**Background**

A company that inspects and maintains dams, lock gates and ships' hulls builds its own field equipment. Divers now scrub walls before they can be inspected. It needs a tethered, remotely operated underwater vehicle that swims to a wall, brushes it clean and shows its condition. Five will be built a year.

**Goals**

- Clean at least 450 mm of wall width per pass, in vertical passes.
- Press the bristles on a flat wall with at least 250 N in all, and follow unevenness of ±8 mm.
- Use up at least 12 mm of bristle wear before the brushes are replaced.
- Thrust of at least 1,000 N ahead, and 850 N sideways and vertically.
- A camera and an imaging sonar that the pilot can aim from 40° up to 60° down.
- Any motor unit can be exchanged in the field with hand tools, without opening dry electronics.

**Constraints**

- Working depth 300 m, IP68, in fresh water and, after trimming again, in the sea.
- At most 2.7 m long, 1.4 m wide and 1.5 m high, in storage as well.
- At most 600 kg in air. In fresh water it floats level and no more than 5 kg light.
- The tether brings 300 V DC, 10.5 kW in all, and one optical fibre.
- The tether also lifts the vehicle out of the water, with 5,300 N in line with it. Its termination needs a flat seat 205 mm across, with a 70 mm bore and six M8 screws on a 170 mm circle.
- The tether may lead away up to 50° fore and aft and 75° sideways.
- A crane must be able to lift the vehicle on two slings instead.
- All drives stop when the data link is lost or water enters a dry housing.

**Design reasoning**

### What the wall and the crane ask

At 300 m the sea presses with 3 MPa. The tether's 5,300 N allows 540 kg, so it limits the mass more tightly than the 600 kg does. I aim for 525 kg.

The hardest case in the water is pushing the brushes on. They push the vehicle off the wall with the same force, at its far end.

### Holding on to a wall

Driven wheels would need grip. With 970 N of thrust toward the wall and 400 N taken by the brushes, 570 N is left on the wheels. At a friction of 0.3 on slime that drives with 170 N. The level thrusters give 1,260 N. So four free omni wheels keep the distance, the upper thrusters press, and the level ones drive.

The belly faces the wall and the vehicle works nose-up. Two brushes at 200 N each, 2,075 mm ahead of the rear wheels, ask for 830 N m. The upper thrusters give 2 × 242 N × (0.28 + 1.28 m) = 755 N m. The floats' righting moment adds about 410 N m, if buoyancy lies 80 mm over weight. Nose-up, the front wheels therefore stay on the wall. In horizontal lanes that moment acts about the long axis instead, and I expect only about 120 N on each brush.

### Two brushes that follow the wall

One brush twice as wide, with the same total force, would need about 400 N × 0.5 × 0.22 m = 44 N m and would twist the vehicle. Two 270 mm brushes that turn against each other need 11 N m each.

Each acetal disc slides 20 mm on a keyed hub. Four springs of 2.0 N/mm press it with 120 N fully out, 200 N at mid-stroke and 280 N fully in. The keys bear at a radius of 47 mm, so 11 N m puts 234 N on them. At a friction of 0.2 this changes the pressing force by about 47 N.

New bristles stand 21 mm beyond the wheels. On a flat wall they must bend by about 11 mm for the disc to rest at mid-stroke, which is to be tested. Five 5 mm shims lie under each brush arm. Two can be moved to above it, one for each 5 mm of wear.

### Ten motors, one pod

A dry motor would need a shaft seal against 30 bar. An oil-filled pod, kept 0.3 bar over the sea by a compensator, needs only ordinary lip seals. All ten drives use the same 115 mm pod, with a 1 kW frameless motor and its driver inside.

| Drive | Needs | Has |
|---|---|---|
| Lift propeller, direct, 1,650 rpm | 5 N m | 1,000 W / 173 rad/s = 5.8 N m |
| Level propeller, 5:1, 650 rpm | 12 N m | 1,000 W / 340 rad/s × 5 × 0.9 = 13.2 N m |
| Brush, 5:1, 300 rpm | 11 N m | 6.4 × 5 × 0.9 = 28.8 N m |

The level propellers have the least in hand. Their 12 N m is beyond the bare motor's 6.4 N m, hence the reducer.

I estimate 280 N from a lift thruster and 400 N from a level one. At 38° to the centre line, four level thrusters give 4 × 400 × cos 38° = 1,260 N ahead and 985 N sideways. All shafts together take 7.9 kW with reducer losses. With 85% efficient drives and 0.3 kW for sensors that makes 9.5 kW.

### Why the lift thrusters lean

Upright thrusters would blow on the floor and belly floats below them. Leaned 30° inboard, their downward jets leave through the open sides of the frame, above the deck. This costs 13% of the thrust: 4 × 280 × cos 30° = 970 N remains.

### A frame that can be rearranged

A welded frame fixes every bracket before the first trim in water. I use sawn 60 × 60 slotted profile in 6063, black anodised, 2,000 × 1,080 mm in plan. Equipment and trim plates move along the slots. M12 screws join the members. Their heads are sunk 21 mm to reach the profile's solid core, or bear on plates that spread 17 kN. Four tie rods brace the section.

Thrusters stand on 8 mm stainless plates. At full thrust a 217 mm stand sees 400 × 0.217 = 87 N m. Its 44 mm foot then needs 87 / 0.0073 = 12 kN to stay shut, and four M8 screws give 40 kN.

### Lifting by a tether that leads anywhere

A rigid flange at this height, pulled 50° off line, would put 5,300 × sin 50° × 0.262 m = 1,060 N m into its foot. A gimbal with two crossed pins turns into line instead: ±58° fore and aft, ±85° sideways. Pulled straight up, each 20 mm stainless pin bends under 2,650 N × 18.5 mm, which gives 62 MPa. Pulled 75° sideways, 5,300 × sin 75° × 0.072 m = 369 N m also acts across the pitch pin. Its jaws are 61 mm apart, so each bears 369 / 0.061 = 6 kN from this, and the pin reaches about 160 MPa in all. 316 yields at 205 MPa.

Four M12 bolts with spacers carry the load past the foam into two lift beams. For slings there are two M20 eyes on the mid posts. On upright slings each bears 263 kg, and it is rated for 600 kg across its shank.

### Dry electronics at 3 MPa

Power and control each have a 220 mm aluminium tube with a 190 mm bore. An end cap 24 mm thick sees about 1.24 × 3 × (96/24)² = 60 MPa, and about twice that at its ports. All sockets and the tray are on one cap, so the wiring is done in the open. The other cap is blind.

Loss of the link, a wet leak probe or low oil makes the controller drop the main contactor and the drives' run line.

### Floats and trim

The floats are rigid closed-cell foam of 250 kg/m³, rated for 300 m, routed and painted. Most sit high, for righting moment. Metal sleeves take the screws' clamping force, so that the foam isn't crushed. Stainless trim plates of 0.86 kg sit on the aft beam, and one cover plate on each corner post. Three more plates a post, with the foam that carries them, would add 12 × 1.1 = 13 kg and leave the tether only 2 kg in hand.

The belly floats are separate blocks. The two middle ones are held by two screws each and come off for the sea. The floor floats over them are glued to the blocks ahead, so they stay.

### Made five at a time

No moulding tool pays for ducts or propellers at ten or twenty of a kind a year. Plates are cut by laser, and some are bent. Saddles and stands are milled, round parts turned. Ducts, shrouds and propellers have curved surfaces and are printed in PA12.

I buy the motors, reducers, bearings, seals, omni wheels, tilt actuator, connectors, compensator and sensors. The sensor head weighs about 7.7 kg with its centre 120 mm over the tilt axis. It needs 9 N m in air, against 12.

### Cables, hoses and service

Each pod has one 12 mm cable and one 6 mm oil tube from a common manifold. Spare cable hangs in loops. Cables to the tilting head twist along its axis.

The lower frame is built first, then wheels, floor floats, brushes, housings and level thrusters. The upper frame, lift thrusters, sensors, top floats and gimbal follow. The level thrusters go in from above, before the upper frame closes over them. To exchange one later, its plug, tube, strap, guard, propeller and duct come off first, and at the front also the lift thruster that stands in line with it. Whether the pod then passes out through the frame is to be tried on the first vehicle. A lift thruster needs the top floats off. Each exchange ends with filling and bleeding.

### Check against the brief

The model below still lacks the two-way ducts, the thinner collars on the brush hubs, the 209 mm tether flange and the spreader beam asked for here. They must be in before it is released.

- **Width per pass:** met, 2 × 265 = 530 mm. A 255 mm strip stays between the brushes, so the next pass is shifted by 260 mm.
- **Pressing force:** to be tested. Nose-up, with the discs at mid-stroke, 200 / (1 + 0.2 × 0.055 / 0.047) = 162 N a brush should reach a flat wall, or 324 N in all. After 5 mm of wear, just before a shim is moved, the springs of a brush give 160 N, of which 130 N reaches the wall. That makes 260 N in all, a thin margin that rests on the friction, the bristles' bend and the thrust. Horizontal lanes reach only about 240 N.
- **Unevenness:** just met up to 10 mm of wear, not shown from there to 15 mm. Into a hollow a disc has 5 to 10 mm of travel, and the bristles' own bend must take the rest, at less than 120 N a brush. Over a bump the fixed hub is the limit: with one shim moved it lies 13 mm clear of the wheels' plane, but with two only 8 mm, which leaves nothing for tolerances or the wheels' give. Its 8 mm collar must become thinner before release. With the third moved only 3 mm is left, so there the target is missed. The third therefore stays under the arm, and the brushes are replaced at 15 mm of wear.
- **Wear:** met, 15 mm.
- **Thrust:** ahead 1,260 N by estimate, to be tested. Sideways and vertically missed for now: I estimate 985 N and 970 N, but sideways, and in one vertical direction, propellers run backward, so those figures are the least sure. Vertically only 12% may be lost that way, and sideways 14%, since the two thrusters that run forward must match the two that don't. Ducts shaped for one direction commonly lose more, so all of them need a lip that serves both ways, at some cost ahead and in pressing. Its shape and that cost have to be worked out, and room has to be found for it: the aft level ducts pass about 3 mm over the end beam, and the lift ducts less than 1 mm from the upper inner rails.
- **Aiming:** met, 45° up to 70° down.
- **Motor exchange:** hand tools do and no dry housing is opened, but the way out for the level thrusters is to be tested.
- **Depth and sealing:** to be tested under pressure.
- **Size:** met. About 2.43 m long, 1.23 m wide over the eyes, and 1.30 m high on its storage legs with the flange at its highest.
- **Mass:** met by estimate, 525 kg.
- **Trim:** about 2 kg light in fresh water, to be set in a pool. The sea adds some 13 kg of lift, so there the two middle belly floats come off, which takes away 16.5 × (1.025 − 0.25) = 12.8 kg. They lie amidships, so the vehicle stays level. About 18 more plates would do it too, but bring the mass to 540 kg and leave the tether nothing in hand.
- **Supply:** to be tested. About 9.5 kW by estimate leaves 1 kW in hand, and the drives must reach at least 7.9 / (10.5 − 0.3) = 77% efficiency. If the measured draw is higher than 10.5 kW, the controller has to limit the propellers' speed. The fibre ends at a multiplexer in the control housing.
- **Tether load, seat and angles:** angles met, with 58° and 85°. The seat is missed by 4 mm: the flange's 2 mm chamfer leaves 201 mm flat, so the flange must grow to 209 mm. The load is to be tested: 525 kg leaves 15 kg in hand, and water that still drains from the frame can use that up. That water must be weighed, and what it has beyond 15 kg taken off the vehicle: each trim plate, with the litre of foam that carries it, saves 0.86 + 0.25 = 1.1 kg and costs a little righting moment. These plates sit aft to keep the vehicle level, so their foam must come off aft as well. In sea trim, without the two middle belly floats, 521 kg leaves 19 kg. Snatch loads in waves aren't covered, so lifts need calm water, on slings as well.
- **Slings:** met for strength on upright slings, with 263 kg on each eye against 600 kg. Slings that lean in to one hook would press on the top float, whose side lies only 20 mm inboard of them. That calls for a spreader beam about 1.16 m long, which isn't in the model yet. How level it hangs is to be tested.
- **Stopping:** provided for, to be tested.

One more weak spot: the wire guards over the lift thrusters. Held at one side only, they would bend under about 35 N on the far rim, so each has a second post at its outboard rim. It stands on the upper side rail, 13 mm clear of the duct. Midway between the posts about 70 N still bends a guard. So they keep the tether out but are no handholds, and a tether that has caught on one must be freed, not hauled. A hand that leans on one, or slips through its 70 mm gaps, can reach the propeller, so the tether's supply must be off before anyone touches the vehicle.

design.py (build123d, millimetres) builds the pieces and their assembly, and ends with product, the parts list, where each made piece names the folder of its shop programs. Its other words: bodies: what moves as one, the first standing still; joins: how the copies of a body hold; joints: a tree, each at 0 in the pose drawn; stops: copies that meet at the end of a range; couples: gears, screws, belts and cables; springs: their two ends; cables: drawn only; order: each copy with the way it comes from, and how far; show: about six seconds of the product at work; yearly: how many are made in a year; spec: the ratings, loads, sizes and flows of such a product; drives: what moves each axis; tools: tool points with their payload; balances: it walks, flies, swims or balances. Part 1 of 5:

FILE: design.py
"""Work-class ROV for cleaning and inspecting walls under water. X is ahead, Y to port, Z up."""
import functools
import math
from contextlib import contextmanager

from build123d import *


AHEAD, PORT, UP = Vector(1, 0, 0), Vector(0, 1, 0), Vector(0, 0, 1)
BOTH = (-1, 1)  # aft and ahead, or starboard and port
PITCH = {3: 0.5, 4: 0.7, 5: 0.8, 6: 1, 8: 1.25, 10: 1.5, 12: 1.75}  # ISO coarse threads
CLEAR = {3: 3.4, 4: 4.5, 5: 5.5, 6: 6.6, 8: 9, 10: 11, 12: 13, 20: 22}  # clearance holes
SEAT = {5: 9.5, 6: 11.5, 8: 15, 12: 20}  # counterbores for socket heads
WASHER = {8: (8.4, 16, 1.6), 12: (13, 24, 2.5)}  # ISO 7089
LEAD_IN = 0.5

# Frame: 60 x 60 profile with two 8 mm slots a side and an M12 core
BEAM, SLOT_OFF, SLOT_W, SLOT_LIP, SLOT_ROOM, SLOT_DEEP, CORE_D = 60, 15, 8.2, 2.5, 16, 9, 10.25
HALF = BEAM / 2
CORE_SINK, CORE_TAP = 21, 32  # a core screw's head bears on the profile's solid middle
END_X, SIDE_Y, INNER_Y = 970, 510, 230  # centre lines of the posts, side rails and inner rails
END_FACE, SIDE_FACE = END_X + HALF, SIDE_Y + HALF
LOWER_Z, UPPER_Z, POST_FOOT = 340, 900, 250
DECK, KEEL = LOWER_Z + HALF, LOWER_Z - HALF
END_Z, INNER_Z = LOWER_Z + BEAM, UPPER_Z - BEAM
ROOF = UPPER_Z - HALF
TIE_X = 390
CENTRE_X, CROSS_X, AFT_BEAM_X, LIFT_Y = 480, 205, -855, 85
RAIL_L, CROSS_L = 2 * (END_X - HALF), 2 * (SIDE_Y - HALF)
STUB_L, SHORT_L, CENTRE_L, LIFT_L = SIDE_Y - INNER_Y - BEAM, SIDE_Y - INNER_Y, 2 * INNER_Y - BEAM, 2 * CROSS_X - BEAM
POST_L, MID_POST_L = UPPER_Z + HALF - POST_FOOT, ROOF - DECK
BACKING_T = 8  # a plate spreads each M12 through bolt's 17 kN (40 N m) over the profile's webs
EYE_Z, EYE_THREAD, EYE_PITCH, EYE_SHANK, EYE_COLLAR, EYE_RING = 838, 20, 2.5, 90, (40, 14), (72, 40, 35)  # the head of DIN 580: each bears 600 kg across its shank
EYE_PLATE_T, EYE_PLATE = 5, [(20, -30, 6), (HALF, 12, 4), (76, 12, 4), (76, 30, 4)]
ANGLE_SIDE, ANGLE_END, ANGLE_T, ANGLE_BEAM_HOLE = 30, 100, 5, 78
LOWER_ANGLE = dict(z=LOWER_Z, length=180, side_rows=(45, 75), end_rows=(45, 75))
UPPER_ANGLE = dict(z=795, length=150, side_rows=(15, 45), end_rows=(30, 60))
GUSSET_T, GUSSET_TIP = 28, 8
POST_GUSSET, CORNER_GUSSET = dict(leg=85, screw=62, sag=160), dict(leg=46, screw=32, sag=160)
PLATE_T, MOUNTING_T = 6, 8  # the thicker plate carries the thrusters
JOINT_PLATE, JOINT_SCREW = (130, 50), 52
TIE_PLATE, TIE_PLATE_Y, TIE_SCREWS = (104, 84), 495, [(i * x, y) for i in BOTH for x, y in ((41, -30), (21, -30), (SLOT_OFF, 32))]
LUG_T, LUG_R, LUG_H, TIE_LOW_Y = 12, 14, 30, 515
TIE_HIGH_Y, ANCHOR_L, ANCHOR_SCREW = 50, 220, 95
TIE_D, TIE_THREAD, TIE_FORK_L, TIE_FORK_SQUARE, TIE_ENGAGED = 12, 55, 150, 24, 35
TOMMY_D, TOMMY_HOLES = 4, (65, 90, 115)  # from the tie rod's lower end
TIE_RISE, TIE_RUN = INNER_Z - HALF - DECK - 2 * LUG_H, TIE_LOW_Y - TIE_HIGH_Y
TIE_SPAN = math.hypot(TIE_RISE, TIE_RUN)
TIE_ROD_L = round(TIE_SPAN - 2 * (TIE_FORK_L - TIE_ENGAGED))
ANODE, ANODE_HOLES, ANODE_Z = (100, 34, 10), (44, 10), (400, 345)
TRIM, TRIM_PLATES, TRIM_COVER_T, TRIM_ROWS, TRIM_Z = (228, 60, 8), 4, 15, (-80, -42, 42, 80), 564
TRIM_Y, KEEL_TRIM_PLATES = 325, 9  # on and under the aft beam, to level the vehicle in water
THRUSTER_PLATE_W, THRUSTER_PLATE_X = 132, 680
STRIP_X, STRIP_W, STRIP_GAP, STRIP_T, STRIP_SCREW = (-850, 788), 84, 36, 3, 28
BAY_PLATE = (INNER_Y - HALF, SIDE_FACE - 4)  # the plates that bridge the corner bays, inner and outer end
STAND_SOLE, SOLE_ROWS = (162, 90), {-1: (-33, 52, 79, 106), 1: (33, 69, 106)}  # under a front thruster, and its screws in the outer and inner slot

# At work the vehicle is launched from its wheels and set down on them, between chocks.
FOOT_X, FOOT_Y, FOOT_BOLTS = 530, SIDE_Y + SLOT_OFF, (-45, 0, 45)
SOCKET, SOCKET_D, SOCKET_L, SOCKET_FLOOR, SOCKET_BOLT, SOCKET_PINCH, SOCKET_FLAT = (124, 76, 14), 74, 85, 30, 62, 48, 34
LEG_D, LEG_WALL, SHOE_D, SHOE_H, SHOE_SOLE = 55, 5, 85, 65, 15
LEG_L = KEEL - SOCKET_FLOOR - SHOE_SOLE
WHEEL_X, WHEEL_Z, WHEEL_D, WHEEL_W, WHEEL_SCREW = 825, 184, 190, 72, 45
ROLLERS, ROLLER_D, ROLLER_L, ROLLER_ROW, ROLLER_PIN = 8, 30, 44, 18, 8
CHEEK_W, CHEEK_T, CHEEK_GAP, CHEEK_R, MOUNT_T, MOUNT_WEB = 150, 15, 76, 32, 12, (136, 8, 55)
PIN_D, PIN_HEAD, PIN_CAP_T, BUSH = 20, (32, 5), 6, (23, 21.5, 30, 1.5)  # flanged plain bush 20 x 23 x 21.5

# Floats
FLOAT_X, FLOAT_Y, FLOAT_T = END_FACE, 560, 150
TOP = ROOF + FLOAT_T
BEVEL, BEVEL_R, FLOAT_CORNER, EDGE_R = (30, 35), 20, 55, 12
WELL_X, WELL_R, WELL_Y, WELL_OUT, WELL_CORNER, WELL_SLOPE_DEEP = (-545, 455), 125, 288, 508, 70, 108
SEAM_X, SEAM_GAP, BAY_X, BAY_Y, SEAM_Y = 448, 6, 600, INNER_Y - HALF, 178
NOTCH_X, NOTCH_R, POCKET, POCKET_R = -750, 100, (250, 260), 25
ROUND_WELL_Y, ROUND_WELL_D, LASHING_HOLE_D, EYE_NOTCH = 400, 175, 32, (22, 16)
HANGER_NOTCH = (140, 36)
GROOVE = BEAM + 4  # the upper frame lies in the floats' underside
SLEEVE_D, SLEEVE_RIM, SLEEVE_RIM_T, SLEEVE_SHORT, SLEEVE_LONG, SLEEVE_HOLE, SLEEVE_WELL = 16, 26, 2, 20, 80, 16.5, 32
MAIN_BOLTS = [(SLOT_OFF - CROSS_X, 470, 48, SLEEVE_SHORT), (CROSS_X - SLOT_OFF, 470, 48, SLEEVE_SHORT), (AFT_BEAM_X + SLOT_OFF, 470, 32, SLEEVE_SHORT),
              (AFT_BEAM_X + SLOT_OFF, 395, 30, SLEEVE_SHORT), (AFT_BEAM_X + SLOT_OFF, 320, 32, SLEEVE_SHORT), (-797, INNER_Y - SLOT_OFF, 46, SLEEVE_LONG)]
FRONT_BOLTS = [(905, SIDE_Y + SLOT_OFF, 1, SLEEVE_SHORT), (695, INNER_Y - SLOT_OFF, -1, SLEEVE_LONG)]
BOLT_FLOOR = UPPER_Z + HALF + SLEEVE_SHORT
NOSE, NOSE_Y, NOSE_Z, NOSE_BOLTS = (335, 145, 68), 352, 884, (-70, 50)
BUMPER, BUMPER_Z = (530, 50, 80), 525
POST_FLOAT, POST_FLOAT_Z, POST_FLOAT_BOLT = (330, 76, 75), 625, 120
BELLY_W, BELLY_T, BELLY_Y, SHORT_BELLY, SHORT_BELLY_X = 356, 80, 378, 112, 650
LONG_BELLY, LONG_BELLY_PITCH, BELLY_BOLT = 294, 298, 100  # three a side; the middle ones come off for the sea
FLOOR_T, FLOOR_GAP, FLOOR_SEAM, FLOOR_CORNER, FLOOR_EDGE_R = 44, 2, -160, 52, 6
ROOF_FLOAT, ROOF_FLOAT_X, ROOF_FLOAT_BOLT, BAY_FLOAT, BAY_FLOAT_X = (230, 390, 100), 235, 120, (170, 320, 100), 511  # high up, they bear the brush end and add righting moment
BLOCK_R = 10

# Motor pod, along z from the housing's tail face
POD_D, POD_BARREL, NOSE_D, NOSE_START, POD_L = 115, 160, 80, 190, 228
BAY_D, BAY_L, STATOR_D, STATOR_Z, STATOR_L, STATOR_BORE, WINDING_D, WINDING_L = 92, 62, 85, 75, 60, 63, 80, 8
ROTOR_D, ROTOR_BORE, THROAT_D = 61.8, 30, 41
NOSE_BEARING, NOSE_BEARING_Z, TAIL_BEARING = (20, 47, 14, 28.6), 205, (15, 32, 9, 20.4)  # 6204 and 6002
CLIP_Z, BEARING_FLOOR = NOSE_BEARING_Z + NOSE_BEARING[2], BAY_L - TAIL_BEARING[2] - 0.5
CLIP_GROOVE = (19, 1.3)  # DIN 471, 20 x 1.2
LIP_SEAL, INNER_SEAL, INNER_SEAL_Z, SEAL_ROOM, SEAL_CAP_L, SEAL_SCREW_R, SEAL_SCREW_SINK = (17, 30, 7), (17, 35, 7), 244, 3, 29, 32, 8
LIP_SEAL_Z = INNER_SEAL_Z + SEAL_ROOM + LIP_SEAL[2]  # both are the shoulders that the seals' backs lie on
SIDE_BLEED, NOSE_BLEED, SEAL_FILL, AIR_WAY = Vector(0, 56, 55), Vector(0, 37, 234), Vector(0, 37, INNER_SEAL_Z + SEAL_ROOM / 2), (12, 40)  # +y is uppermost
TAIL_T, SPIGOT_L, TAIL_SCREW_R, OIL_PORT_R, TAIL_EARTH = 14, 14, 51.5, 28, Vector(0, 22)
TAIL_GAP = 0.2  # under the tail cap's rim, so that its screws clamp the bearing carrier
PORT_THREAD, PORT_PITCH, OIL_THREAD, OIL_PITCH = 16, 1.5, 10, 1
DRIVER_D, DRIVER_Z, DRIVER_SCREW_R, DRIVER_LEDGE_R, LEAD_HOLE, BOARD_T = 84, 40, 37.5, 34, Vector(28, -6), 1.6
BRIDGE, BRIDGE_Y, BRIDGE_ROWS, BRIDGE_SCREW, BRIDGE_SEAT = (44.4, 22, 5.4), 3, (-13.46, 11.77), 20, 49  # the power module, SDIP-25L
BRIDGE_PINS = (-20.7, -16, -11.3, -6.6, -0.1, 6.4, 11.1, 15.8, 20.5)  # its power row
DRIVER_PLUGS = {"line": (0, -27, 12), "motor": (0, 5, 13), "sensors": (17, 22, 7.5)}  # where each lead ends on the driver board
PROP_SHAFT_D, PROP_Z, SHAFT_END, DRIVE_PIN, DRIVE_PIN_Z = 16, 259, 310, (4, 24), 263
REDUCER_END, REDUCER_FLANGE, REDUCER_SCREW_R, REDUCER_RATIO, OUTPUT_D, OUTPUT_END, OUTPUT_SCREW_R = 290, (112, 10), 48, 5, 50, 300, 17
REDUCER_SEAT, OUTPUT_PILOT, INPUT_END, INPUT_FLAT = 284, (20, 5), 250, 7

# Thrusters: the lift propellers sit on their motors' shafts, the level ones on a reducer
HUB_D, HUB_TIP_D, HUB_SINK, BLADES, TIP_GAP, STRUT, STRUT_THREAD = 68, 54, 6.6, 5, 2, (24, 12), 8
DUCT_HUB, DUCT_HUB_GRIP = (120, 20), 12
LIFT_DUCT = dict(throat=88, belly=109, exit=94, inlet=192, outlet=312, hub=NOSE_D / 2, strut=214, turn=0, screw=70, well=SEAT[5])
LEVEL_DUCT = dict(throat=150, belly=169, exit=160, inlet=258, outlet=400, hub=DUCT_HUB[0] / 2, strut=REDUCER_SEAT + DUCT_HUB[1] / 2, turn=45, screw=110, well=18)
LIFT_PROP = dict(throat=LIFT_DUCT["throat"], root=PROP_Z, blades=283, nose=360)
LEVEL_PROP = dict(throat=LEVEL_DUCT["throat"], root=OUTPUT_END, blades=346, nose=445)
WIRE, LIFT_GUARD, LEVEL_GUARD = 5, dict(outer=118, inner=43, spokes=3, start=-90), dict(outer=158, inner=60, spokes=6, start=45)
TAB, TAB_T, TAB_SCREW_R = (18, 16), 3, 169
GUARD_Y, GUARD_PLATE, GUARD_SCREW, GUARD_POST, GUARD_POST_Y = 313, (62, 22), 20, (66, 56, FLOAT_T), 199
OUTER_POST, OUTER_POST_Y, OUTER_POST_BOLT, OUTER_PLATE, OUTER_PLATE_SCREW = (66, 22, FLOAT_T - BEAM), SIDE_Y - SLOT_OFF, 22, (62, 72), 8
OUTER_PLATE_SEAT = OUTER_POST_Y - GUARD_Y - LIFT_GUARD["outer"] - WIRE / 2  # from the guard's rim to the post's middle
CANT, LIFT_Y0, LIFT_Z0, LIFT_CLAMP = 30, 486, 684, 138
LEVEL_ANGLE, LEVEL_CLAMP = 38, {-1: 92, 1: 102}
STANDS = {-1: Vector(-THRUSTER_PLATE_X - 18, 440, DECK + MOUNTING_T), 1: Vector(STRIP_X[1], INNER_Y, DECK + MOUNTING_T)}  # under the port level thrusters
POD_SADDLE = dict(bore=POD_D, height=125, base=70, thick=40, screw=SLOT_OFF, rows=(0,), d=6, grip=42)
POD_STAND = dict(POD_SADDLE, height=217, thick=44, rows=(-11, 11), d=8, grip=42.5)  # full thrust asks 12 kN of the four screws to keep its foot shut; at 16 N m they give 40
FRONT_STAND = dict(POD_STAND, height=210)  # its duct passes under a lift bracket, where the aft ones pass over the end beam
EAR_W, EAR_T, EAR_SCREW, STRAP_T, CLAMP_GAP = 24, 21, 12, 10, 2
BRACKET_W, BRACKET_BEND_R, BRACKET_TOE = 70, 10, 20

# Brushes
BRUSH_X, BRUSH_Y, ARM_T, ARM_R, ARM_W, ARM_SCREW_R, ARM_SCREW_Y = 1250, 260, 12, 125, 140, 102, 50
SHIM_T, SHIMS = 5, 5  # new bristles stand 21 beyond the wheels; for each 5 of wear, up to 15, one is slid out and in again over the arm, under the same screws
ARM_Z = END_Z + HALF + SHIMS * SHIM_T
BRUSH_TAIL = ARM_Z + 6
SHROUD_TOP_R, SHROUD_LOW_R, SHROUD_WALL, SHROUD_RIM = 118, 66, REDUCER_END - REDUCER_SEAT, 14
DISC_D, DISC_T, BRISTLE_IN, BRISTLE_BACK, BRISTLE_L, BRISTLE_SCREW_R = 270, 16, 150, 10, 55, 84
# The disc slides on a square hub with two keys, and four springs press it on with 120 to 280 N: 200 N at mid-stroke, on a flat wall
BRUSH_STROKE, BRUSH_SQUARE, BRUSH_PLAY, BRUSH_COLLAR, DISC_BOSS_D, SPRING_PLATE = 20, 46, 0.2, (70, 8), 126, (110, 3)
SQUARE_CORNER_R, KEY_W, KEY_REACH, KEYWAY_REACH, KEY_TIP_R = 9, 16, 54, 55, 7  # the keys bear the torque far out, so that the disc slides while it is driven
BRUSH_SPRING, SPRING_R, SPRING_FLOOR = dict(wire=2, outer=26, active_coils=5, free_length=55, fitted_length=40), 42, 3
SPRING_Z = OUTPUT_END + SPRING_PLATE[1]
DISC_Z, DISC_END = REDUCER_END + BRUSH_STROKE + 2, SPRING_Z + BRUSH_SPRING["fitted_length"] + SPRING_FLOOR

# Tether gimbal
BASE, BASE_TOP, BASE_BOLT, SPACER_D = (200, 200, 12), 1000, 85, 32
SPACER_L = BASE_TOP - BASE[2] - UPPER_Z - HALF - BACKING_T
GIMBAL_FOOT, GIMBAL_SCREW, RIB = (146, 146, 10), 60, (8, 28, 6)
PITCH_H, PITCH_R, LINK_L, ROLL_R, FORK_L = 68, 38, 72, 30, 110
KNUCKLE, JAW_T, JAW_ROOT_R = 44, 14, 8.5
JAW_GAP = KNUCKLE + 2 * BUSH[3]
JAW_OUT = JAW_GAP + 2 * JAW_T
STOP_D, STOP_L, PITCH_STOP_R, ROLL_STOP_R, PITCH_RANGE, ROLL_RANGE = 10, 70, 27, 21, 58, 85
PITCH_POSE, ROLL_POSE = -52, 57
FLANGE_D, FLANGE_BORE, FLANGE_T, FORK_RING_D, FORK_RING_T, FLANGE_IN_R, FLANGE_OUT_R, BACK_RING = 205, 70, 12, 128, 21, 52, 85, (140, 8)
FLANGE_IN_ANGLES, FLANGE_SINK = (45, 90, 135, 225, 270, 315), 8

# Pressure housings and junction box
HOUSING_X, HOUSING_Z, TUBE_D, TUBE_BORE, TUBE_L, LAND_D, LAND_L = {"Control": -220, "Power": 70}, 550, 220, 190, 480, 192, 28
CAP_T, CAP_FLOOR, CAP_SPIGOT, CAP_RECESS, CAP_SCREW_R, CAP_SCREWS, PORT_R, PORTS, CAP_RINGS = 22, 24, 26, 150, 103.5, 6, 62, 12, (-9, -18)
# Each service has a connector of its own size, so that no plug fits another's socket: mounting thread, barrel and hexagon. The drives have the plain bulkhead socket.
LARGE_THREAD, PLUG_L = 24, 56
CONNECTORS = {"Sensor": (PORT_THREAD, 12, 22), "Fibre": (PORT_THREAD, 14, 22), "Bulkhead": (PORT_THREAD, 16, 22), "Link": (PORT_THREAD, 20, 24), "Tether": (LARGE_THREAD, 24, 30), "Supply": (LARGE_THREAD, 27, 32)}
HOUSING_SADDLE = dict(bore=TUBE_D, height=HOUSING_Z - DECK, base=180, thick=30, screw=45, rows=(0,), d=6, grip=42)
TRAY_W, TRAY_L, TRAY_T, TRAY_BEND_R, TRAY_DROP, TRAY_LIP, TRAY_LIP_W, TRAY_SCREW, TRAY_RING = 140, 414, 4, 6, 40, 47, 72, (25, 78), (188, 150, 10)
STANDOFF_H = 10
BOARDS = {"Power": ("Distribution board", -90, (134, 200)), "Control": ("Controller board", -130, (120, 110))}
BOARD_SCREWS = {"Power": [Vector(i * 37, y) for i in BOTH for y in (-95, -16, 80)], "Control": [Vector(i * 55, k * 50) for i in BOTH for k in BOTH]}
DRIVE_PLUGS = [(i * 48, 16 + k * 32, 10) for i in BOTH for k in range(-2, 3)]  # where the leads end on the two boards
DISTRIBUTION_PLUGS = {"inlet": (0, 87, 15), "Brake chopper": (0, -22, 12), "Converter 15 V": (-11, -40, 10), "bus": (8, -40, 10),
                      "link": (0, -93, 12), "Converter 24 V": (-54, -81, 12), "coil": (24, -80, 7), "Bus isolator": (54, -80, 7), "Leak probe": (54, -92, 6)}
SENSOR_PLUGS = {"link": (42, -14, 12), "starboard lamp": (42, -32, 7), "port lamp": (21, -44, 7), "compensator": (21, -26, 7), "imaging sonar": (0, -44, 7),
                "tilt": (-21, -44, 7), "beacon": (-21, -26, 7), "camera": (-42, -32, 7), "echo sounder": (-42, -14, 7)}
UNIT_PLUGS, PROBE_PLUG = [(x, 44, 6) for x in (-36, -18, 0, 18)], (-52, 8, 6)
MODULES = {"Power": [("Converter 24 V", 44, (110, 61, 22)), ("Converter 15 V", 109, (110, 61, 22)), ("Contactor", 169, (50, 50, 58))],
           "Control": [("Computer", -10, (105, 85, 32)), ("Fibre multiplexer", 85, (105, 80, 25)), ("Attitude sensor", 165, (45, 45, 26))]}
LEAK_PROBE, PROBE_GAP = ("Leak probe", -178, (20, 16, 30)), 1  # its two pins end just over the tube's floor
HUNG_MODULES = {"Power": [LEAK_PROBE, ("Bus isolator", -138, (45, 45, 22)), ("Brake chopper", -58, (90, 80, 30))], "Control": [LEAK_PROBE]}  # under the trays
BOX, BOX_WALL, BOX_FLOOR, BOX_EAR, LID_T, GASKET_T, GASKET_SET, BOX_PORTS = (146, 280, 80), 16, 14, (30, 8), 10, 2, 1.7, {"Fibre": (-30, -85), "Supply": (30, -85)}
BOX_SCREWS = [(i * (BOX[0] - BOX_WALL) / 2, y) for i in BOTH for y in (-110, 0, 110)] + [(0, i * (BOX[1] - BOX_WALL) / 2) for i in BOTH]
BOX_INLET_Y, BOX_BLEED_Y, TERMINALS, COMPENSATOR_Y, COMPENSATOR_L, COMPENSATOR_TAIL = 85, -110, (40, 150, 32), -92, 236, -48
EARTH_SCREWS = {"Power": Vector(55, 185), "Control": Vector(58, -63), "Box": Vector(40, 30, BOX_FLOOR)}
MANIFOLD, MANIFOLD_PITCH, MANIFOLD_SCREW, GALLERY_D, OIL_WAY_D, FITTING_L, ELBOW_OUTLET = (50, 160, 32), 22, 66, 8, 5, 22, Vector(0, -20, 11)

# Sensors
BEACON_FOOT, BEACON_TOP, BEACON_HEAD_D = 730, 1101, 125
SONAR_X, SONAR_TOP, SONAR_L, HOLDER, HOLDER_SCREW, SONAR_BRACKET_SCREW = -848, 980, 180, (67, 150, 50), 66, 45
TILT_X, TILT_Z, TILT_POSE, TILT_RANGE = 890, 765, -25, (-45, 70)
HANGER_W, HANGER_T, HANGER_SCREW, HANGER_BORE, TILT_HUB_D, TILT_HUB_SCREW_R = 96, 8, 32, 46, 40, 13
ACTUATOR_D, ACTUATOR_L, ACTUATOR_SCREW_R = 80, 130, 33
CRADLE_W, CRADLE_L, CRADLE_H, CRADLE_T, CRADLE_BEND_R, CRADLE_EYE_R, CRADLE_SHOULDER = 360, 170, 110, 6, 8, 30, 80
IMAGER, ARCH, ARCH_SHOULDER, ARCH_SCREW = (210, 200, 60), (270, 110, 45), 50, 118
CAMERA, LAMP, LAMP_Y, LAMP_X, FOOT_EAR, FOOT_T = (70, 140), (56, 90), 112, 55, 9, 4.5


# ---------------------------------------------------------------- modelling helpers

def at(point, way=UP, x=None):
    """A place whose z points along way."""
    return Plane(origin=Vector(point), z_dir=way, x_dir=x).location


def ring_of(radius, count, z=0, start=0):
    return [polar(radius, start + k * 360 / count, z) for k in range(count)]


def polar(radius, angle, z=0):
    return Vector(radius * math.cos(math.radians(angle)), radius * math.sin(math.radians(angle)), z)


def corners(x, y, z=0):
    return [Vector(i * x, k * y, z) for i in BOTH for k in BOTH]


def outline(*points):
    """A sketch through (x, y) corners; a third number rounds that corner."""
    with BuildSketch() as sketch:
        Polygon(*[p[:2] for p in points], align=None)
        for p in points:
            if len(p) == 3:
                fillet(sketch.vertices().sort_by_distance((*p[:2], 0))[0], p[2])
    return sketch.sketch


def symmetric(*points):
    """The right half of an outline, and its mirror image."""
    return outline(*points, *[(-p[0], *p[1:]) for p in reversed(points) if p[0]])


def eye(radius, half, length):
    """A lug round the origin that runs out to a width of 2 x half at y = length."""
    lean = math.atan2(length, half) - math.acos(radius / math.hypot(half, length))
    x, y = radius * math.cos(lean), radius * math.sin(lean)
    with BuildSketch() as sketch:
        with BuildLine():
            Polyline((x, y), (half, length), (-half, length), (-x, y))
            ThreePointArc((-x, y), (0, -radius), (x, y))
        make_face()
    return sketch.sketch


def turned(*points):
    """Revolves (radius, z) corners about z."""
    revolve(Plane.XZ * outline(*points), Axis.Z)


def boss(spots, d, length, way=UP, mode=Mode.ADD):
    with Locations(*[at(p, way) for p in spots]):
        Cylinder(d / 2, length, align=(Align.CENTER, Align.CENTER, Align.MIN), mode=mode)


def block(size, centre=(0, 0, 0), radius=0, mode=Mode.ADD):
    """A block that stands on centre, with upright corners of that radius."""
    x, y = size[0] / 2, size[1] / 2
    rounding = (radius,) if radius else ()
    extrude(Pos(centre) * symmetric((x, -y, *rounding), (x, y, *rounding)), size[2], mode=mode)


def holes(spots, d, depth, way=UP):
    """Holes that open toward way."""
    boss(spots, d, depth, -way, Mode.SUBTRACT)


def tapped(spots, d, depth, way=UP):
    """Blind threads, drilled three pitches deeper."""
    holes(spots, d, depth, way)
    holes(spots, d - PITCH[d], depth + 3 * PITCH[d], way)


def counterbored(spots, d, depth, sink, way=UP):
    holes(spots, CLEAR[d], depth, way)
    holes(spots, SEAT[d], sink, way)


def lead_ins(centre, d, length, way=UP):
    """Chamfers both mouths of a bore whose middle is centre."""
    with Locations(*[at(Vector(centre) + way * i * (length / 2 - LEAD_IN), way * i) for i in BOTH]):
        Cone(d / 2, d / 2 + LEAD_IN, LEAD_IN, align=(Align.CENTER, Align.CENTER, Align.MIN), mode=Mode.SUBTRACT)


def bent_strip(path, thickness, radius):
    """The section of a strip whose inner face runs through path, turning left at each corner."""
    path = [Vector(p) for p in path]
    ways = [(b - a).normalized() for a, b in zip(path, path[1:])]
    rights = [Vector(w.Y, -w.X) for w in ways]
    mitres = [rights[0], *[(a + b) / (1 + a.dot(b)) for a, b in zip(rights, rights[1:])], rights[-1]]
    side = lambda off, r: [((p + m * off).X, (p + m * off).Y, *([r] if 0 < k < len(path) - 1 else [])) for k, (p, m) in enumerate(zip(path, mitres))]
    return outline(*side(thickness, radius + thickness), *side(0, radius)[::-1])


# ---------------------------------------------------------------- frame

@functools.cache
def beam_section():
    lip, floor, room = HALF - SLOT_LIP, HALF - SLOT_DEEP, SLOT_ROOM / 2
    slot = symmetric((room - 4, floor), (room, floor + 4), (room, lip), (SLOT_W / 2, lip), (SLOT_W / 2, HALF + 1))
    void = symmetric((6, 9.5), (12, 15.5), (12, 18.5), (10, 18.5), (4.5, 24), (4.5, lip))
    with BuildSketch() as section:
        RectangleRounded(BEAM, BEAM, 2)
        Circle(CORE_D / 2, mode=Mode.SUBTRACT)
        with PolarLocations(0, 4):
            add([void, *[Pos(i * SLOT_OFF, 0) * slot for i in BOTH]], mode=Mode.SUBTRACT)
    return section.sketch


def beam(length, ends=(), upright=(), across=(), sunk_upright=(), sunk_across=(), bolts=(), eyes=()):
    """A length of profile along x: M12 threads in its ends, and holes for core screws from above or from -y."""
    with BuildPart() as part:
        extrude(Plane.YZ.offset(-length / 2) * beam_section(), length)
        for end in ends:
            holes([(end * length / 2, 0, 0)], 12, CORE_TAP, AHEAD * end)
        for way, plain, sunk in ((UP, upright, sunk_upright), (-PORT, across, sunk_across)):
            if plain:
                holes([AHEAD * x + way * HALF for x in plain], CLEAR[12], BEAM, way)
            if sunk:
                counterbored([AHEAD * x + way * HALF for x in sunk], 12, BEAM, CORE_SINK, way)
        if bolts:
            holes([(x, -SLOT_OFF, HALF) for x in bolts], CLEAR[8], BEAM)
        if eyes:
            holes([(x, 0, HALF) for x in eyes], CLEAR[EYE_THREAD], BEAM)
    return part.part


def make_lower_side_rail():
    return beam(RAIL_L, BOTH, across=(-TIE_X, TIE_X), sunk_upright=[0], bolts=[i * FOOT_X + x for i in BOTH for x in FOOT_BOLTS])


def make_upper_side_rail():
    return beam(RAIL_L, BOTH, sunk_across=(AFT_BEAM_X, -CROSS_X, CROSS_X))


def make_lower_inner_rail():
    return beam(2 * END_FACE, upright=(-END_X, END_X), across=(-TIE_X, TIE_X), sunk_across=(-CENTRE_X, CENTRE_X))


def make_upper_inner_rail():
    return beam(RAIL_L, BOTH, upright=(AFT_BEAM_X, -CROSS_X, CROSS_X), sunk_across=(-TIE_X, TIE_X))


def make_corner_post():
    return beam(POST_L, sunk_upright=[z - POST_FOOT - POST_L / 2 for z in (LOWER_Z, UPPER_Z)])


def make_mid_post():
    return beam(MID_POST_L, [-1], eyes=[EYE_Z - DECK - MID_POST_L / 2])


def make_end_beam():
    return beam(CROSS_L, sunk_upright=(-INNER_Y, INNER_Y))


def make_cross_beam():
    return beam(CROSS_L, BOTH, sunk_upright=(-INNER_Y, INNER_Y), sunk_across=(-LIFT_Y, LIFT_Y))


def make_short_beam():
    return beam(SHORT_L, [1], sunk_upright=[HALF - SHORT_L / 2])


def make_stub_beam():
    return beam(STUB_L, BOTH)


def make_centre_beam():
    return beam(CENTRE_L, BOTH)


def make_lift_beam():
    return beam(LIFT_L, BOTH, upright=(-BASE_BOLT, BASE_BOLT))


def corner_angle(z, length, side_rows, end_rows):
    """Wraps a post's corner and ties the end beam to it; the same holes serve all four corners."""
    t = ANGLE_T
    with BuildPart() as part:
        extrude(Pos(0, 0, -length / 2) * outline((t, -t), (t, ANGLE_END - t), (0, ANGLE_END - t), (0, 0), (t - ANGLE_SIDE, 0), (t - ANGLE_SIDE, -t)), length)
        holes([(SLOT_OFF - HALF, -t, i * h) for i in BOTH for h in side_rows], CLEAR[6], t, -PORT)
        holes([(t, y, i * h) for i in BOTH for y, h in ((ANGLE_BEAM_HOLE, end_rows[0]), (ANGLE_BEAM_HOLE, end_rows[1]), (HALF - SLOT_OFF, end_rows[1]))], CLEAR[6], t, AHEAD)
    return part.part


def make_lower_angle():
    return corner_angle(**LOWER_ANGLE)


def make_upper_angle():
    return corner_angle(**UPPER_ANGLE)


def gusset(leg, screw, sag):
    with BuildPart() as part:
        with BuildSketch(Plane.XY.offset(-GUSSET_T / 2)):
            with BuildLine():
                Polyline((GUSSET_TIP, leg), (0, leg), (0, 0), (leg, 0), (leg, GUSSET_TIP))
                RadiusArc((leg, GUSSET_TIP), (GUSSET_TIP, leg), sag)
            make_face()
        extrude(amount=GUSSET_T)
        counterbored([(screw, leg, 0)], 6, leg, leg - GUSSET_TIP, PORT)
        counterbored([(leg, screw, 0)], 6, leg, leg - GUSSET_TIP, AHEAD)
    return part.part


def make_post_gusset():
    return gusset(**POST_GUSSET)


def make_corner_gusset():
    return gusset(**CORNER_GUSSET)


def make_joint_plate():
    with BuildPart() as part:
        block((*JOINT_PLATE, PLATE_T), radius=5)
        holes([(0, 0, PLATE_T)], CLEAR[12], PLATE_T)
        holes(corners(JOINT_SCREW, SLOT_OFF, PLATE_T), CLEAR[6], PLATE_T)
    return part.part


def make_backing_plate():
    with BuildPart() as part:
        block((BEAM, BEAM, BACKING_T), radius=5)
        holes([(0, 0, BACKING_T)], CLEAR[12], BACKING_T)
    return part.part


def make_eye_plate():
    """One lies under a lifting eye's collar, and one under its nut."""
    with BuildPart() as part:
        extrude(symmetric(*EYE_PLATE), EYE_PLATE_T)
        holes([(0, 0, EYE_PLATE_T)], CLEAR[EYE_THREAD], EYE_PLATE_T)
    return part.part


def make_tie_lug():
    """Its foot, at y = 24, is welded to a tie plate or anchor."""
    with BuildPart() as part:
        extrude(Pos(0, 0, -LUG_T / 2) * eye(LUG_R, LUG_R, LUG_H - PLATE_T), LUG_T)
        holes([(0, 0, LUG_T / 2)], 12.2, LUG_T)
    return part.part


def make_tie_plate():
    with BuildPart() as part:
        block((*TIE_PLATE, PLATE_T), radius=8)
        holes([(*p, PLATE_T) for p in TIE_SCREWS], CLEAR[6], PLATE_T)
        holes([(i * 44, y, PLATE_T) for i in BOTH for y in (-10, 4, 18, 32)], 5.5, PLATE_T)  # for cable ties
    return part.part


def make_tie_anchor():
    with BuildPart() as part:
        block((BEAM, ANCHOR_L, PLATE_T), radius=8)
        holes(corners(SLOT_OFF, ANCHOR_SCREW, PLATE_T) + [(i * SLOT_OFF, 0, PLATE_T) for i in BOTH], CLEAR[6], PLATE_T)
    return part.part


def make_tie_rod():
    with BuildPart() as part:
        Cylinder(TIE_D / 2, TIE_ROD_L)
        chamfer(part.edges().filter_by(GeomType.CIRCLE), 1)
        holes([(TIE_D / 2, 0, z - TIE_ROD_L / 2) for z in TOMMY_HOLES], TOMMY_D, TIE_D, AHEAD)
    return part.part


def make_anode():
    length, width, t = ANODE
    with BuildPart() as part:
        block(ANODE, radius=6)
        counterbored([(i * SLOT_OFF, 0, t) for i in BOTH], 6, t, 4)
        holes([(i * ANODE_HOLES[0], k * ANODE_HOLES[1], t) for i in BOTH for k in (-1, 0, 1)], 4, t)
    return part.part


TRIM_SCREWS = [Vector(x, i * SLOT_OFF) for x in TRIM_ROWS for i in BOTH]


def make_trim_plate():
    with BuildPart() as part:
        block(TRIM, radius=4)
        holes([p + UP * TRIM[2] for p in TRIM_SCREWS], CLEAR[6], TRIM[2])
    return part.part


def make_trim_cover():
    with BuildPart() as part:
        block((*TRIM[:2], TRIM_COVER_T), radius=4)
        counterbored([p + UP * TRIM_COVER_T for p in TRIM_SCREWS], 6, TRIM_COVER_T, TRIM_COVER_T - TRIM[2])
    return part.part


def bay_screws(outer, inner):
    return [(x, -SIDE_Y - SLOT_OFF) for x in outer] + [(x, SLOT_OFF - INNER_Y) for x in inner]


THRUSTER_PLATE_SCREWS = bay_screws((-50, 0, 50), (-52, 52))
STRIP_SCREWS = bay_screws((-STRIP_SCREW, 0, STRIP_SCREW), ())
STRIP_END_SCREWS = {-1: [(0, i * SLOT_OFF - INNER_Y) for i in BOTH], 1: [(x, i * SLOT_OFF - INNER_Y) for i in BOTH for x in SOLE_ROWS[i]]}


def saddle_screws(screw, rows, **sizes):
    return [Vector(i * screw, row) for i in BOTH for row in rows]


def stand_screws(end, x):
    """Under a starboard stand, in the plate whose middle lies at x."""
    return [Vector(STANDS[end].X - x, -STANDS[end].Y, MOUNTING_T) + p.rotate(Axis.Z, 90 + end * LEVEL_ANGLE) for p in saddle_screws(**POD_STAND)]


def make_thruster_plate():
    """Takes an aft thruster's stand; it is turned over for the port side."""
    inner, outer = BAY_PLATE
    with BuildPart() as part:
        block((THRUSTER_PLATE_W, outer - inner, MOUNTING_T), (0, -(outer + inner) / 2, 0), 10)
        for i in BOTH:
            for y, length in ((-486, 36), (-338, 90)):
                block((34, length, MOUNTING_T), (i * 27, y, 0), 6, Mode.SUBTRACT)
        holes([(*p, MOUNTING_T) for p in THRUSTER_PLATE_SCREWS], CLEAR[6], MOUNTING_T)
        holes(stand_screws(-1, -THRUSTER_PLATE_X), POD_STAND["d"], MOUNTING_T)
    return part.part


def bay_strap(t):
    inner, outer = BAY_PLATE
    block((STRIP_W, outer - inner, t), (0, -(outer + inner) / 2, 0), 10)
    block((STRIP_GAP, STUB_L + HALF, t), (0, -(SIDE_Y + INNER_Y + HALF) / 2, 0), 6, Mode.SUBTRACT)


def make_floor_strap():
    with BuildPart() as part:
        bay_strap(STRIP_T)
        holes([(*p, STRIP_T) for p in STRIP_SCREWS + STRIP_END_SCREWS[-1]], CLEAR[6], STRIP_T)
    return part.part


def make_stand_strap():
    """Its sole takes a front thruster's stand and spreads the load along the inner rail; it is turned over for the port side."""
    with BuildPart() as part:
        bay_strap(MOUNTING_T)
        block((*STAND_SOLE, MOUNTING_T), ((STAND_SOLE[0] - STRIP_W) / 2, -INNER_Y, 0), 10)
        holes([(*p, MOUNTING_T) for p in STRIP_SCREWS + STRIP_END_SCREWS[1]], CLEAR[6], MOUNTING_T)
        holes(stand_screws(1, STRIP_X[1]), POD_STAND["d"], MOUNTING_T)
    return part.part


# ---------------------------------------------------------------- posts and wheels

def make_leg_socket():
    t = SOCKET[2]
    with BuildPart() as part:
        block(SOCKET, (0, 0, -t), 8)
        boss([(0, 0, 0)], SOCKET_D, SOCKET_L, -UP)
        holes([(0, 0, -SOCKET_L)], LEG_D + 0.3, SOCKET_L - SOCKET_FLOOR, -UP)
        holes([(x, 0, 0) for x in FOOT_BOLTS if x], 8, t)
        tapped([(0, 0, 0)], 8, 17)
        holes([(0, SOCKET_D / 2, -SOCKET_BOLT)], CLEAR[12], SOCKET_D, PORT)
        for i in BOTH:
            holes([(0, i * SOCKET_D / 2, -SOCKET_BOLT)], 25, SOCKET_D / 2 - SOCKET_FLAT, PORT * i)
        holes([(-SOCKET_D / 2, 0, -SOCKET_PINCH)], 8, SOCKET_D / 4, -AHEAD)
    return part.part


def make_leg():
    with BuildPart() as part:
        boss([(0, 0, 0)], LEG_D, LEG_L)
        holes([(0, 0, LEG_L)], LEG_D - 2 * LEG_WALL, LEG_L)
        holes([(0, LEG_D / 2, LEG_L + SOCKET_FLOOR - SOCKET_BOLT)], CLEAR[12], LEG_D, PORT)
    return part.part


def make_shoe():
    r, grip = SHOE_D / 2, LEG_D / 2 - 0.6  # stretched onto the leg
    with BuildPart() as part:
        turned((0, 0), (r - 5, 0), (r, 5), (r, SHOE_H - 3), (r - 3, SHOE_H), (grip + 1, SHOE_H), (grip, SHOE_H - 2), (grip, SHOE_SOLE), (0, SHOE_SOLE))
    return part.part


def make_wheel_mount():
    length, t, height = MOUNT_WEB
    row = (CHEEK_GAP + CHEEK_T) / 2
    with BuildPart() as part:
        block((CHEEK_W, CHEEK_GAP + 2 * CHEEK_T, MOUNT_T), (0, 0, -MOUNT_T), 3)
        extrude(Plane.XZ.offset(HALF) * symmetric((length / 2, 0), (length / 2, height, 10)), t)
        holes([(i * WHEEL_SCREW, -HALF - t, HALF + k * SLOT_OFF) for i in BOTH for k in BOTH], CLEAR[6], t, -PORT)
        holes([(i * WHEEL_SCREW, -row, 0) for i in BOTH], CLEAR[6], MOUNT_T)
        counterbored([(i * WHEEL_SCREW, row, 0) for i in BOTH], 6, MOUNT_T, 7)
    return part.part


def make_wheel_cheek():
    height, shoulder = KEEL - MOUNT_T - WHEEL_Z, 70
    with BuildPart() as part:
        extrude(eye(CHEEK_R, CHEEK_W / 2, shoulder), CHEEK_T)
        block((CHEEK_W, height - shoulder, CHEEK_T), (0, (height + shoulder) / 2, 0))
        holes([(0, 0, CHEEK_T)], PIN_D, CHEEK_T)
        lead_ins((0, 0, CHEEK_T / 2), PIN_D, CHEEK_T)
        tapped([(i * WHEEL_SCREW, height, CHEEK_T / 2) for i in BOTH], 6, 18, PORT)
    return part.part


def pivot_pin(length):
    """Its head bears on z = 0; a screw and a cap close the other end."""
    r, (head, t) = PIN_D / 2 - 0.03, PIN_HEAD
    with BuildPart() as part:
        turned((0, t), (head / 2 - 1, t), (head / 2, t - 1), (head / 2, 0), (r, 0), (r, 1 - length), (r - 1, -length), (0, -length))
        tapped([(0, 0, -length)], 8, 18, -UP)
    return part.part


def make_wheel_axle():
    return pivot_pin(CHEEK_GAP + 2 * CHEEK_T - 0.2)


def make_gimbal_pin():
    """It ends short of its cap, so that the screw's torque sets how hard the jaws press on the bushes: 8 N m gives 10 N m of friction."""
    return pivot_pin(JAW_OUT - 0.6)


def make_pin_cap():
    return ring(CLEAR[8], PIN_HEAD[0], PIN_CAP_T)


# ---------------------------------------------------------------- floats

@functools.cache
def float_blank():
    """The shape that the three top floats share."""
    with BuildPart() as part:
        block((2 * FLOAT_X, 2 * FLOAT_Y, FLOAT_T), radius=FLOAT_CORNER)
        top = part.faces().sort_by(Axis.Z)[-1]
        chamfer(top.edges(), BEVEL[0], BEVEL[1], reference=top)
        fillet(part.edges().filter_by(lambda e: e.bounding_box().size.Z < 0.01 and e.center().Z > 1), BEVEL_R)
    return part.part


def well_plan(x, side):
    with BuildSketch() as plan:
        with Locations((x, side * (WELL_Y + well_shift()))):
            Circle(WELL_R)
        add(outline((x - WELL_R, side * (WELL_Y + well_shift())), (x - WELL_R, side * WELL_OUT, WELL_CORNER), (x + WELL_R, side * WELL_OUT, WELL_CORNER), (x + WELL_R, side * (WELL_Y + well_shift()))))
    return plan.sketch


def well_shift(depth=WELL_SLOPE_DEEP):
    return depth * math.tan(math.radians(CANT))


def well_slope(x, side):
    """Opens a well's inboard wall along the leaning thruster, with a rounded rim."""
    rows = [(WELL_SLOPE_DEEP + 6, -2), (12, -2), (6, -0.5), (2, 3), (-1, 10)]  # depth, and radius beyond the well's
    sections = []
    for depth, more in rows:
        inner, outer = WELL_Y + well_shift(depth), WELL_Y + well_shift(WELL_SLOPE_DEEP + 20)
        with BuildSketch(mode=Mode.PRIVATE) as section:
            SlotCenterToCenter(outer - inner, 2 * (WELL_R + more), rotation=90)
        sections.append(Pos(x, side * (inner + outer) / 2, FLOAT_T - depth) * section.sketch)
    loft(sections, ruled=True, mode=Mode.SUBTRACT)


def float_plan(front):
    """Seen from above: the main float, or the port front one. It stands out where the blank's own sides bound it."""
    way, out = (1 if front else -1), 100
    seam, lean = SEAM_X + way * SEAM_GAP / 2, way * SEAM_GAP / math.sqrt(2)
    inside = [(BAY_X - 130 + lean, SEAM_Y + 130), (seam, WELL_OUT - 40), (seam, FLOAT_Y + out)]
    with BuildSketch() as plan:
        if front:
            add(outline((FLOAT_X + out, BAY_Y), (BAY_X + SEAM_Y - BAY_Y + lean, BAY_Y, 30), *inside, (FLOAT_X + out, FLOAT_Y + out)))
        else:
            add(Rot(0, 0, -90) * symmetric(*[(p[1], p[0], *p[2:]) for p in [(BAY_X, SEAM_Y + lean, 30), *inside, (-FLOAT_X - out, FLOAT_Y + out)]]))
            with Locations((NOTCH_X + NOTCH_R - 300, 0)):
                SlotOverall(600, 2 * NOTCH_R, mode=Mode.SUBTRACT)
            RectangleRounded(*POCKET, POCKET_R, mode=Mode.SUBTRACT)
        add([well_plan(x, side) for x in WELL_X for side in BOTH], mode=Mode.SUBTRACT)
        fillet([v for v in plan.vertices() if abs(v.X - seam) < 0.01 and abs(abs(v.Y) - WELL_OUT) < 0.01 or abs(v.X + abs(v.Y) - BAY_X - SEAM_Y - lean) < 0.01 and abs(v.Y) > SEAM_Y + 60], EDGE_R + 3)
    return plan.sketch


def float_body(front):
    with BuildPart() as part:
        add(float_blank())
        extrude(Pos(0, 0, -1) * float_plan(front), FLOAT_T + 2, mode=Mode.INTERSECT)
        skin = float_blank().shells()[0]
        walls = [f for f in part.faces() if skin.distance_to(f.center()) > 0.5 and f.bounding_box().min.Z < 0.01]
        fillet([e for f in walls for e in f.edges() if e.center().Z > 1 and skin.distance_to(e @ 0.5) < 0.01], EDGE_R)
    return part.part


def rail_groove(side):
    block((3 * FLOAT_X, GROOVE, BEAM), (0, side * SIDE_Y, 0), mode=Mode.SUBTRACT)


def make_main_float():
    floor = BOLT_FLOOR - ROOF
    with BuildPart() as part:
        add(float_body(False))
        for side in BOTH:
            for x in WELL_X:
                well_slope(x, side)
                block((GUARD_POST[0] + 4, GUARD_POST[1] + 44, FLOAT_T), (x, side * (GUARD_POST_Y + 20), 0), 11, Mode.SUBTRACT)
            rail_groove(side)
            block((GROOVE, SHORT_L + 40, BEAM), (AFT_BEAM_X, side * (SIDE_Y + INNER_Y - BEAM) / 2, 0), 12, Mode.SUBTRACT)
            block((GROOVE, 2 * SIDE_Y, BEAM), (side * CROSS_X, 0, 0), mode=Mode.SUBTRACT)
            block((EYE_NOTCH[0], BEAM, EYE_NOTCH[1]), (0, side * FLOAT_Y, 0), mode=Mode.SUBTRACT)
            holes([(0, side * ROUND_WELL_Y, FLOAT_T)], ROUND_WELL_D, FLOAT_T)
            for x, y, d, sleeve in MAIN_BOLTS:
                holes([(x, side * y, FLOAT_T)], d, FLOAT_T - floor)
                holes([(x, side * y, floor)], SLEEVE_HOLE, floor)
        block((2 * CROSS_X, 2 * LIFT_Y + GROOVE, BEAM), mode=Mode.SUBTRACT)
        holes([(-CENTRE_X, 0, FLOAT_T)], LASHING_HOLE_D, FLOAT_T)  # the tether's tail is tied down here, on its way to the aft notch
        fillet(part.edges().filter_by(GeomType.CIRCLE).filter_by(lambda e: e.is_closed and abs(e.center().Z - FLOAT_T) < 0.01), EDGE_R)
    return part.part


@functools.cache
def make_port_float():
    floor = BOLT_FLOOR - ROOF
    with BuildPart() as part:
        add(float_body(True))
        well_slope(WELL_X[1], 1)
        rail_groove(1)
        block((HANGER_NOTCH[0], 2 * BEAM, HANGER_NOTCH[1]), (TILT_X, BAY_Y, 0), 12, Mode.SUBTRACT)
        for x, y, opens, sleeve in FRONT_BOLTS:
            block((SLEEVE_WELL, 2 * SLEEVE_WELL + 40, FLOAT_T), (x, y + opens * (SLEEVE_WELL / 2 + 20), floor), SLEEVE_WELL / 2 - 0.5, Mode.SUBTRACT)
            holes([(x, y, floor)], SLEEVE_HOLE, floor)
    return part.part


def make_starboard_float():
    with BuildPart() as part:
        add(mirror(make_port_float(), Plane.XZ, mode=Mode.PRIVATE))
    return part.part

def float_block(size, bolts=(), rebate=None):
    """A block with rounded edges, screwed down on z = 0."""
    with BuildPart() as part:
        block(size, radius=BLOCK_R + 2)
        fillet(part.edges().group_by(Axis.Z)[-1], BLOCK_R)
        if rebate:
            block(*rebate, mode=Mode.SUBTRACT)
        if bolts:
            holes([(*p, size[2]) for p in bolts], SLEEVE_WELL, size[2] - SLEEVE_SHORT)
            holes([(*p, SLEEVE_SHORT) for p in bolts], SLEEVE_HOLE, SLEEVE_SHORT)
    return part.part


NOSE_SCREWS = [(x, INNER_Z + SLOT_OFF - NOSE_Z) for x in NOSE_BOLTS]
BUMPER_SCREWS = [(z - BUMPER_Z, 0) for z in (LOWER_Z + LOWER_ANGLE["end_rows"][1], UPPER_ANGLE["z"] - UPPER_ANGLE["end_rows"][1])]
POST_FLOAT_SCREWS = [(i * POST_FLOAT_BOLT, 0) for i in BOTH]
BELLY_ROWS = [y - BELLY_Y for y in (INNER_Y + SLOT_OFF, SIDE_Y - SLOT_OFF)]
LONG_BELLY_SCREWS = [(i * BELLY_BOLT, y) for i, y in zip(BOTH, BELLY_ROWS)]  # in opposite corners
SHORT_BELLY_SCREWS = [(0, y) for y in BELLY_ROWS]
ROOF_FLOAT_SCREWS = [(CROSS_X + SLOT_OFF - ROOF_FLOAT_X, i * ROOF_FLOAT_BOLT) for i in BOTH]


def nose_float(side):
    rebate_x = SIDE_FACE + ANGLE_T - ANGLE_END - NOSE_Y - 3  # room for the corner angle and its screws
    return float_block(NOSE, [(side * x, y) for x, y in NOSE_SCREWS], ((200, 200, 13), (side * (rebate_x + 100), ROOF - NOSE_Z + 4 - 100, 0), 12))


def make_port_nose_float():
    return nose_float(1)


def make_starboard_nose_float():
    return nose_float(-1)


def make_bumper_float():
    return float_block(BUMPER, BUMPER_SCREWS)


def make_post_float():
    return float_block(POST_FLOAT, POST_FLOAT_SCREWS)


def make_long_belly_float():
    return float_block((LONG_BELLY, BELLY_W, BELLY_T), LONG_BELLY_SCREWS)


def make_roof_float():
    return float_block(ROOF_FLOAT, ROOF_FLOAT_SCREWS)


def make_bay_float():
    return float_block(BAY_FLOAT)


def make_short_belly_float():
    return float_block((SHORT_BELLY, BELLY_W, BELLY_T), SHORT_BELLY_SCREWS)


FLOOR_BAYS = {"Corner floor float": (TIE_X + HALF, END_X - HALF), "Aft floor float": (HALF - TIE_X, FLOOR_SEAM), "Middle floor float": (FLOOR_SEAM, TIE_X - HALF)}


def floor_float(bay, cut):
    """Fills a bay between the lower rails; cut names the ends whose corners are bevelled."""
    x, y = (FLOOR_BAYS[bay][1] - FLOOR_BAYS[bay][0]) / 2 - FLOOR_GAP, STUB_L / 2 - FLOOR_GAP
    end = lambda i: [(i * (x - FLOOR_CORNER), -i * y, 14), (i * x, -i * (y - FLOOR_CORNER), 14), (i * x, i * (y - FLOOR_CORNER), 14), (i * (x - FLOOR_CORNER), i * y, 14)] if i in cut else [(i * x, -i * y, 8), (i * x, i * y, 8)]
    with BuildPart() as part:
        extrude(outline(*end(1), *end(-1)), FLOOR_T)
        fillet(part.edges().group_by(Axis.Z)[-1], FLOOR_EDGE_R)
    return part.part


def make_corner_floor_float():
    return floor_float("Corner floor float", BOTH)


def make_aft_floor_float():
    return floor_float("Aft floor float", [-1])


def make_middle_floor_float():
    return floor_float("Middle floor float", [1])


def sleeve(length):
    """Bridges the slot and takes the screw's load, so that the foam isn't crushed."""
    with BuildPart() as part:
        turned((CLEAR[6] / 2, 0), (SLEEVE_D / 2 - 0.5, 0), (SLEEVE_D / 2, 0.5), (SLEEVE_D / 2, length), (SLEEVE_RIM / 2, length), (SLEEVE_RIM / 2, length + SLEEVE_RIM_T), (CLEAR[6] / 2, length + SLEEVE_RIM_T))
    return part.part


def make_short_sleeve():
    return sleeve(SLEEVE_SHORT)


def make_long_sleeve():
    return sleeve(SLEEVE_LONG)


# ---------------------------------------------------------------- motor pod, shared by thrusters and brushes

TAIL_SCREWS, SEAL_SCREWS, DRIVER_SCREWS = ring_of(TAIL_SCREW_R, 4, start=45), ring_of(SEAL_SCREW_R, 4, start=45), ring_of(DRIVER_SCREW_R, 3, start=30)
BRIDGE_SCREWS = [Vector(i * BRIDGE_SCREW, BRIDGE_Y) for i in BOTH]
STATOR_END = STATOR_Z + STATOR_L
TAIL_RING, SEAL_RING, CAP_RING = (86, 3), (43, 2), (184, 4)  # O-rings, bore x cord


def ring_groove(bore, cord, z):
    """The corners of a piston groove, upward: it squeezes the cord by 22%."""
    r, root, half = bore / 2 - 0.04, round(bore / 2 - 0.78 * cord, 2), 0.6 * cord
    return [(r, z - half), (root, z - half), (root, z + half), (r, z + half)]


def make_pod_housing():
    r, nose, seat = POD_D / 2, NOSE_D / 2, STATOR_D / 2 + 0.025  # the stator is bonded
    bearing, windings = NOSE_BEARING[1] / 2, STATOR_END + WINDING_L + 5
    with BuildPart() as part:
        turned((BAY_D / 2 + 1.2, 0), (r - 1, 0), (r, 1), (r, POD_BARREL), (nose, NOSE_START), (nose, POD_L - 1), (nose - 1, POD_L),
               (bearing + 0.8, POD_L), (bearing, POD_L - 2), (bearing, NOSE_BEARING_Z), (THROAT_D / 2, NOSE_BEARING_Z), (THROAT_D / 2, windings + 24),
               (WINDING_D / 2, windings), (WINDING_D / 2, STATOR_END), (seat, STATOR_END), (seat, BAY_L + 0.6), (seat + 0.6, BAY_L), (BAY_D / 2, BAY_L), (BAY_D / 2, 3))
        tapped(TAIL_SCREWS, 5, 14, -UP)
        tapped([p + UP * POD_L for p in SEAL_SCREWS], 5, 12)
        for way in ring_of(1, 4):
            tapped([way * nose + UP * LIFT_DUCT["strut"]], 5, 10, way)
        boss([SIDE_BLEED], 16, r, PORT, Mode.SUBTRACT)
        holes([SIDE_BLEED], OIL_THREAD, r / 2, PORT)
    return part.part


def make_tail_cap():
    r, spigot, recess = POD_D / 2, BAY_D / 2 - 0.04, 39
    with BuildPart() as part:
        turned((0, -TAIL_T), (r - 1, -TAIL_T), (r, 1 - TAIL_T), (r, -1), (r - 1, 0), (spigot, 0), *ring_groove(BAY_D, TAIL_RING[1], SPIGOT_L / 2),
               (spigot, SPIGOT_L - 1.5), (spigot - 0.6, SPIGOT_L), (recess, SPIGOT_L), (recess, 0), (0, 0))
        counterbored([p - UP * TAIL_T for p in TAIL_SCREWS], 5, TAIL_T, 5, -UP)
        holes([(0, 0, 0)], PORT_THREAD, TAIL_T)
        holes(ring_of(OIL_PORT_R, 2), OIL_THREAD, TAIL_T)
        tapped([TAIL_EARTH], 4, 7)
    return part.part


def make_bearing_carrier():
    """Carries the tail bearing on one side and the driver on the other, and leads the power module's heat to the housing; the tail cap clamps it on its shoulder."""
    r, pocket = BAY_D / 2 - 0.03, TAIL_BEARING[1] / 2 + 0.02  # the tail bearing is bonded where it settles
    rim = SPIGOT_L - TAIL_GAP
    with BuildPart() as part:
        turned((DRIVER_D / 2 + 1, rim), (r - 0.5, rim), (r, rim + 0.5), (r, BAY_L - 0.6), (r - 0.6, BAY_L), (pocket + 0.5, BAY_L), (pocket, BAY_L - 0.5),
               (pocket, BEARING_FLOOR), (0, BEARING_FLOOR), (0, BRIDGE_SEAT), (DRIVER_LEDGE_R, BRIDGE_SEAT), (DRIVER_LEDGE_R, DRIVER_Z), (DRIVER_D / 2 + 1, DRIVER_Z))
        holes([(-LEAD_HOLE.X, LEAD_HOLE.Y, BAY_L)], 9, BAY_L - DRIVER_Z)
        block((AIR_WAY[0], r, BAY_L), (0, AIR_WAY[1] + r / 2, 0), mode=Mode.SUBTRACT)  # lets the air from both sides up to the bleed plug
        tapped([p + UP * BRIDGE_SEAT for p in BRIDGE_SCREWS], 3, 8, -UP)
        tapped([p + UP * DRIVER_Z for p in DRIVER_SCREWS], 3, 8, -UP)
    return part.part
